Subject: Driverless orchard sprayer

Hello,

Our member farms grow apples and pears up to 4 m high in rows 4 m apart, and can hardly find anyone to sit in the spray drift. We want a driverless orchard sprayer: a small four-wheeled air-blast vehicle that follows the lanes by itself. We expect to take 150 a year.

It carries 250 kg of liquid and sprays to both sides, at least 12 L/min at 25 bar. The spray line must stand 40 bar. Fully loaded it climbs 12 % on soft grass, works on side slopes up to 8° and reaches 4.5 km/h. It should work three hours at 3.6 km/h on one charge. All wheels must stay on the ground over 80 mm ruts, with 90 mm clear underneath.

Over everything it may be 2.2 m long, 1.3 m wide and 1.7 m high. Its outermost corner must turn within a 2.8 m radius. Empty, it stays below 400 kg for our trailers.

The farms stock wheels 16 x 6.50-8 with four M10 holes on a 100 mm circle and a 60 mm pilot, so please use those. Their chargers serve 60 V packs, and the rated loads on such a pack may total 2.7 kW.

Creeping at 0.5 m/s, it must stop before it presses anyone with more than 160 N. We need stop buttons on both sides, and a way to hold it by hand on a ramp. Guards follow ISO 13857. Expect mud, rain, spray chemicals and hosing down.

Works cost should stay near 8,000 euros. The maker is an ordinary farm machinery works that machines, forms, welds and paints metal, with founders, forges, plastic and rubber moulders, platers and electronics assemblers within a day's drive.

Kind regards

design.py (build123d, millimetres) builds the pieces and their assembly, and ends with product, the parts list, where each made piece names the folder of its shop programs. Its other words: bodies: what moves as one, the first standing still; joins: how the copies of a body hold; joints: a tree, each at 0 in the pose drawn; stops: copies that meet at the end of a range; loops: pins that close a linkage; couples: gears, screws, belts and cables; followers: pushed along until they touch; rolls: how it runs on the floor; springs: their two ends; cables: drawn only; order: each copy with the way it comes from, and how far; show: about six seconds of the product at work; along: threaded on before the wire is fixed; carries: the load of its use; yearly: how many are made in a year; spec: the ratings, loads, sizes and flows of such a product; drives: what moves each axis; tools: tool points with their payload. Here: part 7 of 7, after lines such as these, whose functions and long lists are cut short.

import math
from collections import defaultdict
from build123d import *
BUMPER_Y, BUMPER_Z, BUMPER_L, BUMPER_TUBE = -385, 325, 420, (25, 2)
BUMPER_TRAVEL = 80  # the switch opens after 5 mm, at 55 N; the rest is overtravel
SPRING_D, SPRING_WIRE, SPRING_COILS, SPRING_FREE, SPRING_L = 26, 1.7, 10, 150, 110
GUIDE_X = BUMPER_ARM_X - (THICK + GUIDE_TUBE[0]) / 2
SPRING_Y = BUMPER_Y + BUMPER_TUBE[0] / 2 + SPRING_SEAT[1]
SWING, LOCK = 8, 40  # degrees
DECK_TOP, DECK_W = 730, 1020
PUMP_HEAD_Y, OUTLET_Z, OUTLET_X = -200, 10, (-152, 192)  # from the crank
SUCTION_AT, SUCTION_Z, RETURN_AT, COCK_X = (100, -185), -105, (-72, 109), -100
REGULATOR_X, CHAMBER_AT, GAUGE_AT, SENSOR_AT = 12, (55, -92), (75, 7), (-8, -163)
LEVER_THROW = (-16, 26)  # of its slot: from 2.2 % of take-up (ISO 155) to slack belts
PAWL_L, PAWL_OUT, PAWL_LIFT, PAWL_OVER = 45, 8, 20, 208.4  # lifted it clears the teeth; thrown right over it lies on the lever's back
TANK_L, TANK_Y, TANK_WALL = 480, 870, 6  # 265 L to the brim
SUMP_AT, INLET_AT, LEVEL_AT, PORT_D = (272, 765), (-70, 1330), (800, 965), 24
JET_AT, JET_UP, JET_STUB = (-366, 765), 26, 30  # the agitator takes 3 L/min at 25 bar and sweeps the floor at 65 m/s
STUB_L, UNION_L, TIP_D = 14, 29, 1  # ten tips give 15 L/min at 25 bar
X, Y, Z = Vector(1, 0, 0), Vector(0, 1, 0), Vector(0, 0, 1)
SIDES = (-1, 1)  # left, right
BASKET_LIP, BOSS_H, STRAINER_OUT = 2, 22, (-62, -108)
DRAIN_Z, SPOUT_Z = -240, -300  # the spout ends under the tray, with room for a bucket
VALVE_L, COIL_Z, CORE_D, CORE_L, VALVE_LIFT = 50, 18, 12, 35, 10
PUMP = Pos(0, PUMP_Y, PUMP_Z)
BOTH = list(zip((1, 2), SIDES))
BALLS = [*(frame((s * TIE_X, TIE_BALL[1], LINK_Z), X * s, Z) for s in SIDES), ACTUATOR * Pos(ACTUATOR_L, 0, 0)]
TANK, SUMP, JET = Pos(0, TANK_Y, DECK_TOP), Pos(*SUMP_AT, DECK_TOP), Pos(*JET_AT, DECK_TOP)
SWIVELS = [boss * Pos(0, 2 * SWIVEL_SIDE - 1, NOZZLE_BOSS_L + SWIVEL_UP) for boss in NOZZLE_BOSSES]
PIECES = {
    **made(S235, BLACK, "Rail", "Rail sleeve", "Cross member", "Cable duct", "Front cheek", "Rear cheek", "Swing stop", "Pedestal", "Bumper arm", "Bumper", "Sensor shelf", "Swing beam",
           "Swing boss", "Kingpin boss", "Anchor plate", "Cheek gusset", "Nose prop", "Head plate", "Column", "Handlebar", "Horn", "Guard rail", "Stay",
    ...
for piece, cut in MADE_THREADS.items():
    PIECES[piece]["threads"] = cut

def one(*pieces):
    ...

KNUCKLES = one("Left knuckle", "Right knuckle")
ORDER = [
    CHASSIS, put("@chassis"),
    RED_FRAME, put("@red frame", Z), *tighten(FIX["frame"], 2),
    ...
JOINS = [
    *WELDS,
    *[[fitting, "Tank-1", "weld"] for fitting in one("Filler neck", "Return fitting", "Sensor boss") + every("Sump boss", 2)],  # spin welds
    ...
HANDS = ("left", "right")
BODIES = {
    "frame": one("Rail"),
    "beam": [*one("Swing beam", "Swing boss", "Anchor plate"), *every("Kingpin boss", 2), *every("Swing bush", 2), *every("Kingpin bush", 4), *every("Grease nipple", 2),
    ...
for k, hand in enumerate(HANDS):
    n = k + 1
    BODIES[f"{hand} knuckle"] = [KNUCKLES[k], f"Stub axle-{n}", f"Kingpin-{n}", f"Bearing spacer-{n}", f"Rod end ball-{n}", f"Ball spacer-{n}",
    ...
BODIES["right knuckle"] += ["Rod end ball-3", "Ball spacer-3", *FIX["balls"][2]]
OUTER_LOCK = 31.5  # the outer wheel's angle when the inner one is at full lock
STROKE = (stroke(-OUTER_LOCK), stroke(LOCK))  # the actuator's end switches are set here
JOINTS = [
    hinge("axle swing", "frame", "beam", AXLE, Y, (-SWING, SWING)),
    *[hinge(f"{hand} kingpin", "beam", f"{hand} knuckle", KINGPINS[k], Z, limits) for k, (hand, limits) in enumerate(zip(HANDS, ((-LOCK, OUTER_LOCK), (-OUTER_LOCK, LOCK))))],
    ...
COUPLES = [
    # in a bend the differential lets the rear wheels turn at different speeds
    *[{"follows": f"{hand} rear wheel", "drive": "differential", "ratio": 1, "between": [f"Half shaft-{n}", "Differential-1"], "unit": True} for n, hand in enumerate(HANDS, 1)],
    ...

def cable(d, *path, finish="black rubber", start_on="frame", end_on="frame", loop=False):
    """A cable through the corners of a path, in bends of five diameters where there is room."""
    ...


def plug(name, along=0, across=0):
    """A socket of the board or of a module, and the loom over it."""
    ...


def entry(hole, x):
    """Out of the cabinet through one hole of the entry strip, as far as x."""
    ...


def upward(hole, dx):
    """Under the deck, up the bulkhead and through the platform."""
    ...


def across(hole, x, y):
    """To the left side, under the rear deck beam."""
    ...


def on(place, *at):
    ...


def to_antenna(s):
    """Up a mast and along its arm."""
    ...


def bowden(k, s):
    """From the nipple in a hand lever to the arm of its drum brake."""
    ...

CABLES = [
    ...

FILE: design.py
    cable(5, *plug("Autopilot", -21, 4), *upward(14, 0), (-60, 500, 1110), (-60, 330, 1290), on(PUMP, SENSOR_AT[0], SENSOR_AT[1] + 45, 76), on(PUMP, SENSOR_AT[0], SENSOR_AT[1] + 9, 76)),
    cable(5, *plug("Autopilot", -7, 4), *entry(17, 186), (186, 1040, 680), (186, 812, 680), (522, LEVEL_AT[0], 682),
          (522, LEVEL_AT[0], 745), (483, LEVEL_AT[0], 800), (483, LEVEL_AT[0], LEVEL_AT[1] - 41)),
    cable(5, *plug("Autopilot", 7, 4), *entry(20, 174), (174, 1194, 660), *to_antenna(1)),
    cable(5, *plug("Autopilot", 21, 4), *across(21, 167, 1233), *to_antenna(-1)),
    # hand brakes
    *[bowden(k, s) for k, s in enumerate(SIDES)],
]


product = {
    "name": "Driverless orchard sprayer",
    "yearly": 150,
    "pieces": PIECES,
    "bodies": BODIES,
    "joins": JOINS,
    "joints": JOINTS,
    "stops": [*[{"joint": "axle swing", "at": -s * SWING, "between": ["Swing beam-1", f"Swing stop-{n}"]} for n, s in BOTH],
              *[{"joint": f"{HANDS[n - 1]} kingpin", "at": s * LOCK, "between": [KNUCKLES[n - 1], f"Lock stop-{n}"]} for n, s in BOTH],
              {"joint": "bumper", "at": 0, "between": ["Stop washer-1", "Guide bush-3"]},
              {"joint": "bumper", "at": BUMPER_TRAVEL, "between": one("Spring seat", "Guide bush")},
              *[{"joint": "pawl", "at": angle, "between": one("Pawl", "Tension lever")} for angle in (0, PAWL_OVER)],
              {"joint": "belt tension", "at": LEVER_THROW[1], "between": one("Tension lever", "Clamp knob")},
              {"joint": "belt tension", "at": 0, "between": one("Idler", "Pump belt")}],
    "loops": [{"between": [body, "right knuckle"], "at": list(ball.position), "axis": list(Z)} for body, ball in zip(("tie rod", "actuator rod"), BALLS[1:])],
    "couples": COUPLES,
    "followers": [{"joint": "bumper switch", "between": one("Switch plunger", "Striker"), "toward": -1}],
    "springs": [{"copy": f"Bumper spring-{n}", "from": ["bumper", [s * GUIDE_X, SPRING_Y, BUMPER_Z]], "to": ["frame", [s * GUIDE_X, SPRING_Y + SPRING_L, BUMPER_Z]]} for n, s in BOTH],
    "rolls": {"along": [0, -1, 0], "driven_by": "left rear wheel",  # both rear wheels drive
              "wheels": [[f"{hand} {axle} wheel", f"Tyre-{2 * row + k + 1}"] for row, axle in enumerate(("front", "rear")) for k, hand in enumerate(HANDS)]},
    "drives": [
        {"joint": "differential", "by": one("Motor stator", "Motor rotor"), "rated": 283, "peak": 450, "speed": 400, "brake": True},  # 5.25 N m (8.4 at 70 A) x 60 x 0.9
        {"joint": "steering", "by": one("Actuator body", "Actuator rod"), "rated": 6000, "peak": 6000, "speed": 35, "brake": True},
        {"joint": "engine", "by": one("Engine block", "Crankshaft"), "rated": 18, "peak": 19, "speed": 18000},
        *[{"joint": f"{hand} valve", "by": [f"Section valve-{n}", f"Valve core-{n}"], "rated": 12, "peak": 12, "speed": 250} for n, hand in enumerate(HANDS, 1)],
    ],
    "tools": [{"on": "Tank-1", "at": [0, TANK_Y, DECK_TOP + 290], "payload_kg": 250}],
    "carries": [{"on": ["Tank-1"], "newtons": 2450}],
    # Rails: 60 V, 80 A: pack with its fuse, outside isolator, breaker, contactor, then the traction controller (70 A peak) and the converter, on 10 mm2 cores.
    #        The charge inlet leads to the pack's own charge port. 24 V, 21 A: converter to the steering driver.
    #        12 V, 13 A at most: starter battery, charged by the engine with 18 A, main switch, a 30 A plug, and on the board fuses of 15 A (outputs), 3 A (autopilot) and 1 A (stop loops).
    # Traction motor: traction controller, three orange 10 mm2 cores and a cable for the Hall sensors. Steering actuator and its stroke sensor: steering driver, one 8 mm cable.
    # Contactor coil, engine run relay, motor brake, both clutches, both valves: one output of the board and one two-core cable each.
    # Three stop buttons, the bumper's switch and the scanner's contacts lie in two loops. Each loop holds in one of two relays, which feed all outputs in series:
    # opening either drops the contactor, sets the brake and stops the engine, and all stays off until the reset key is turned.
    # The coils of brake and contactor then empty into 24 V suppressor diodes, so that both let go at once.
    # The autopilot keeps to 0.5 m/s in reverse, at lock and near obstacles, from which the brake stops within the bumper's travel, and halts on side slopes over 10 degrees.
    # Display, scanner, aerial, both antennas, pressure and level sensors, and the set points of both drivers: the autopilot, one cable each; the camera's goes on from the scanner.
    # Starter: two 16 mm2 cores straight from the starter battery. Each hand lever pulls one drum brake through a Bowden cable.
    "cables": CABLES,
    "order": ORDER,
    "show": [
        {"move": {"engine": 720, **{f"nozzle {n}": 20 if n <= 5 else -20 for n in range(1, 11)}}, "seconds": 1},
        {"move": {"differential": 260, "engine": 2880}, "seconds": 2, "steady": True},
        {"move": {"differential": 380, "engine": 3960, "steering": STROKE[1] - 6}, "seconds": 1, "steady": True},
        {"move": {"differential": 540, "engine": 5580, "steering": STROKE[0] + 5}, "seconds": 1.5, "steady": True},
        {"move": {"differential": 620, "engine": 6480, "steering": 0, **{f"{hand} valve": -VALVE_LIFT for hand in HANDS}}, "seconds": 1},
    ],
    "spec": {
        "grams": 300000,
        "size": [None, 2000, 1520],  # an estimate
        "volts": 60, "watts": 2700,
        "mates": [["Rim-1", "PCD 100"]],
        "loads": [{"in": "Tank-1", "bar": 0.08}, {"in": "Spray pipe-1", "bar": 40}, {"joint": "steering", "newtons": 6000}],
        "work": [{"drive": "steering", "by": "motor", "out": "right kingpin", "travel": LOCK + OUTER_LOCK, "newtons": 130000, "rated": 6000}],
        "flows": [{"of": "water", "bar": 0.08, "in": [*SUMP_AT, DECK_TOP], "out": list(on(PUMP, *SUCTION_AT, SUCTION_Z + 5)), "bore": 12,
                   "open": {"suction cock": 0}, "shut": {"suction cock": 90}},
                  {"of": "water", "bar": 0.08, "in": [*SUMP_AT, DECK_TOP], "out": list(on(SUMP, 0, 0, SPOUT_Z - BOSS_H + 5)), "bore": 12,
                   "open": {"drain cock": 90}, "shut": {"drain cock": 0}},
                  {"of": "water", "bar": 25, "in": list(on(PUMP, REGULATOR_X, PUMP_HEAD_Y, OUTLET_Z)), "out": list(on(JET, 0, 0, JET_UP)), "bore": TIP_D},
                  *[{"of": "water", "bar": 25, "in": list(on(PUMP, REGULATOR_X, PUMP_HEAD_Y, OUTLET_Z)), "out": list(on(swivel, 0, 0, 33)), "bore": TIP_D,
                     "open": {f"{hand} valve": 0}, "shut": {f"{hand} valve": -VALVE_LIFT}} for hand, swivel in zip(HANDS, SWIVELS[4::5])]],
    },
}
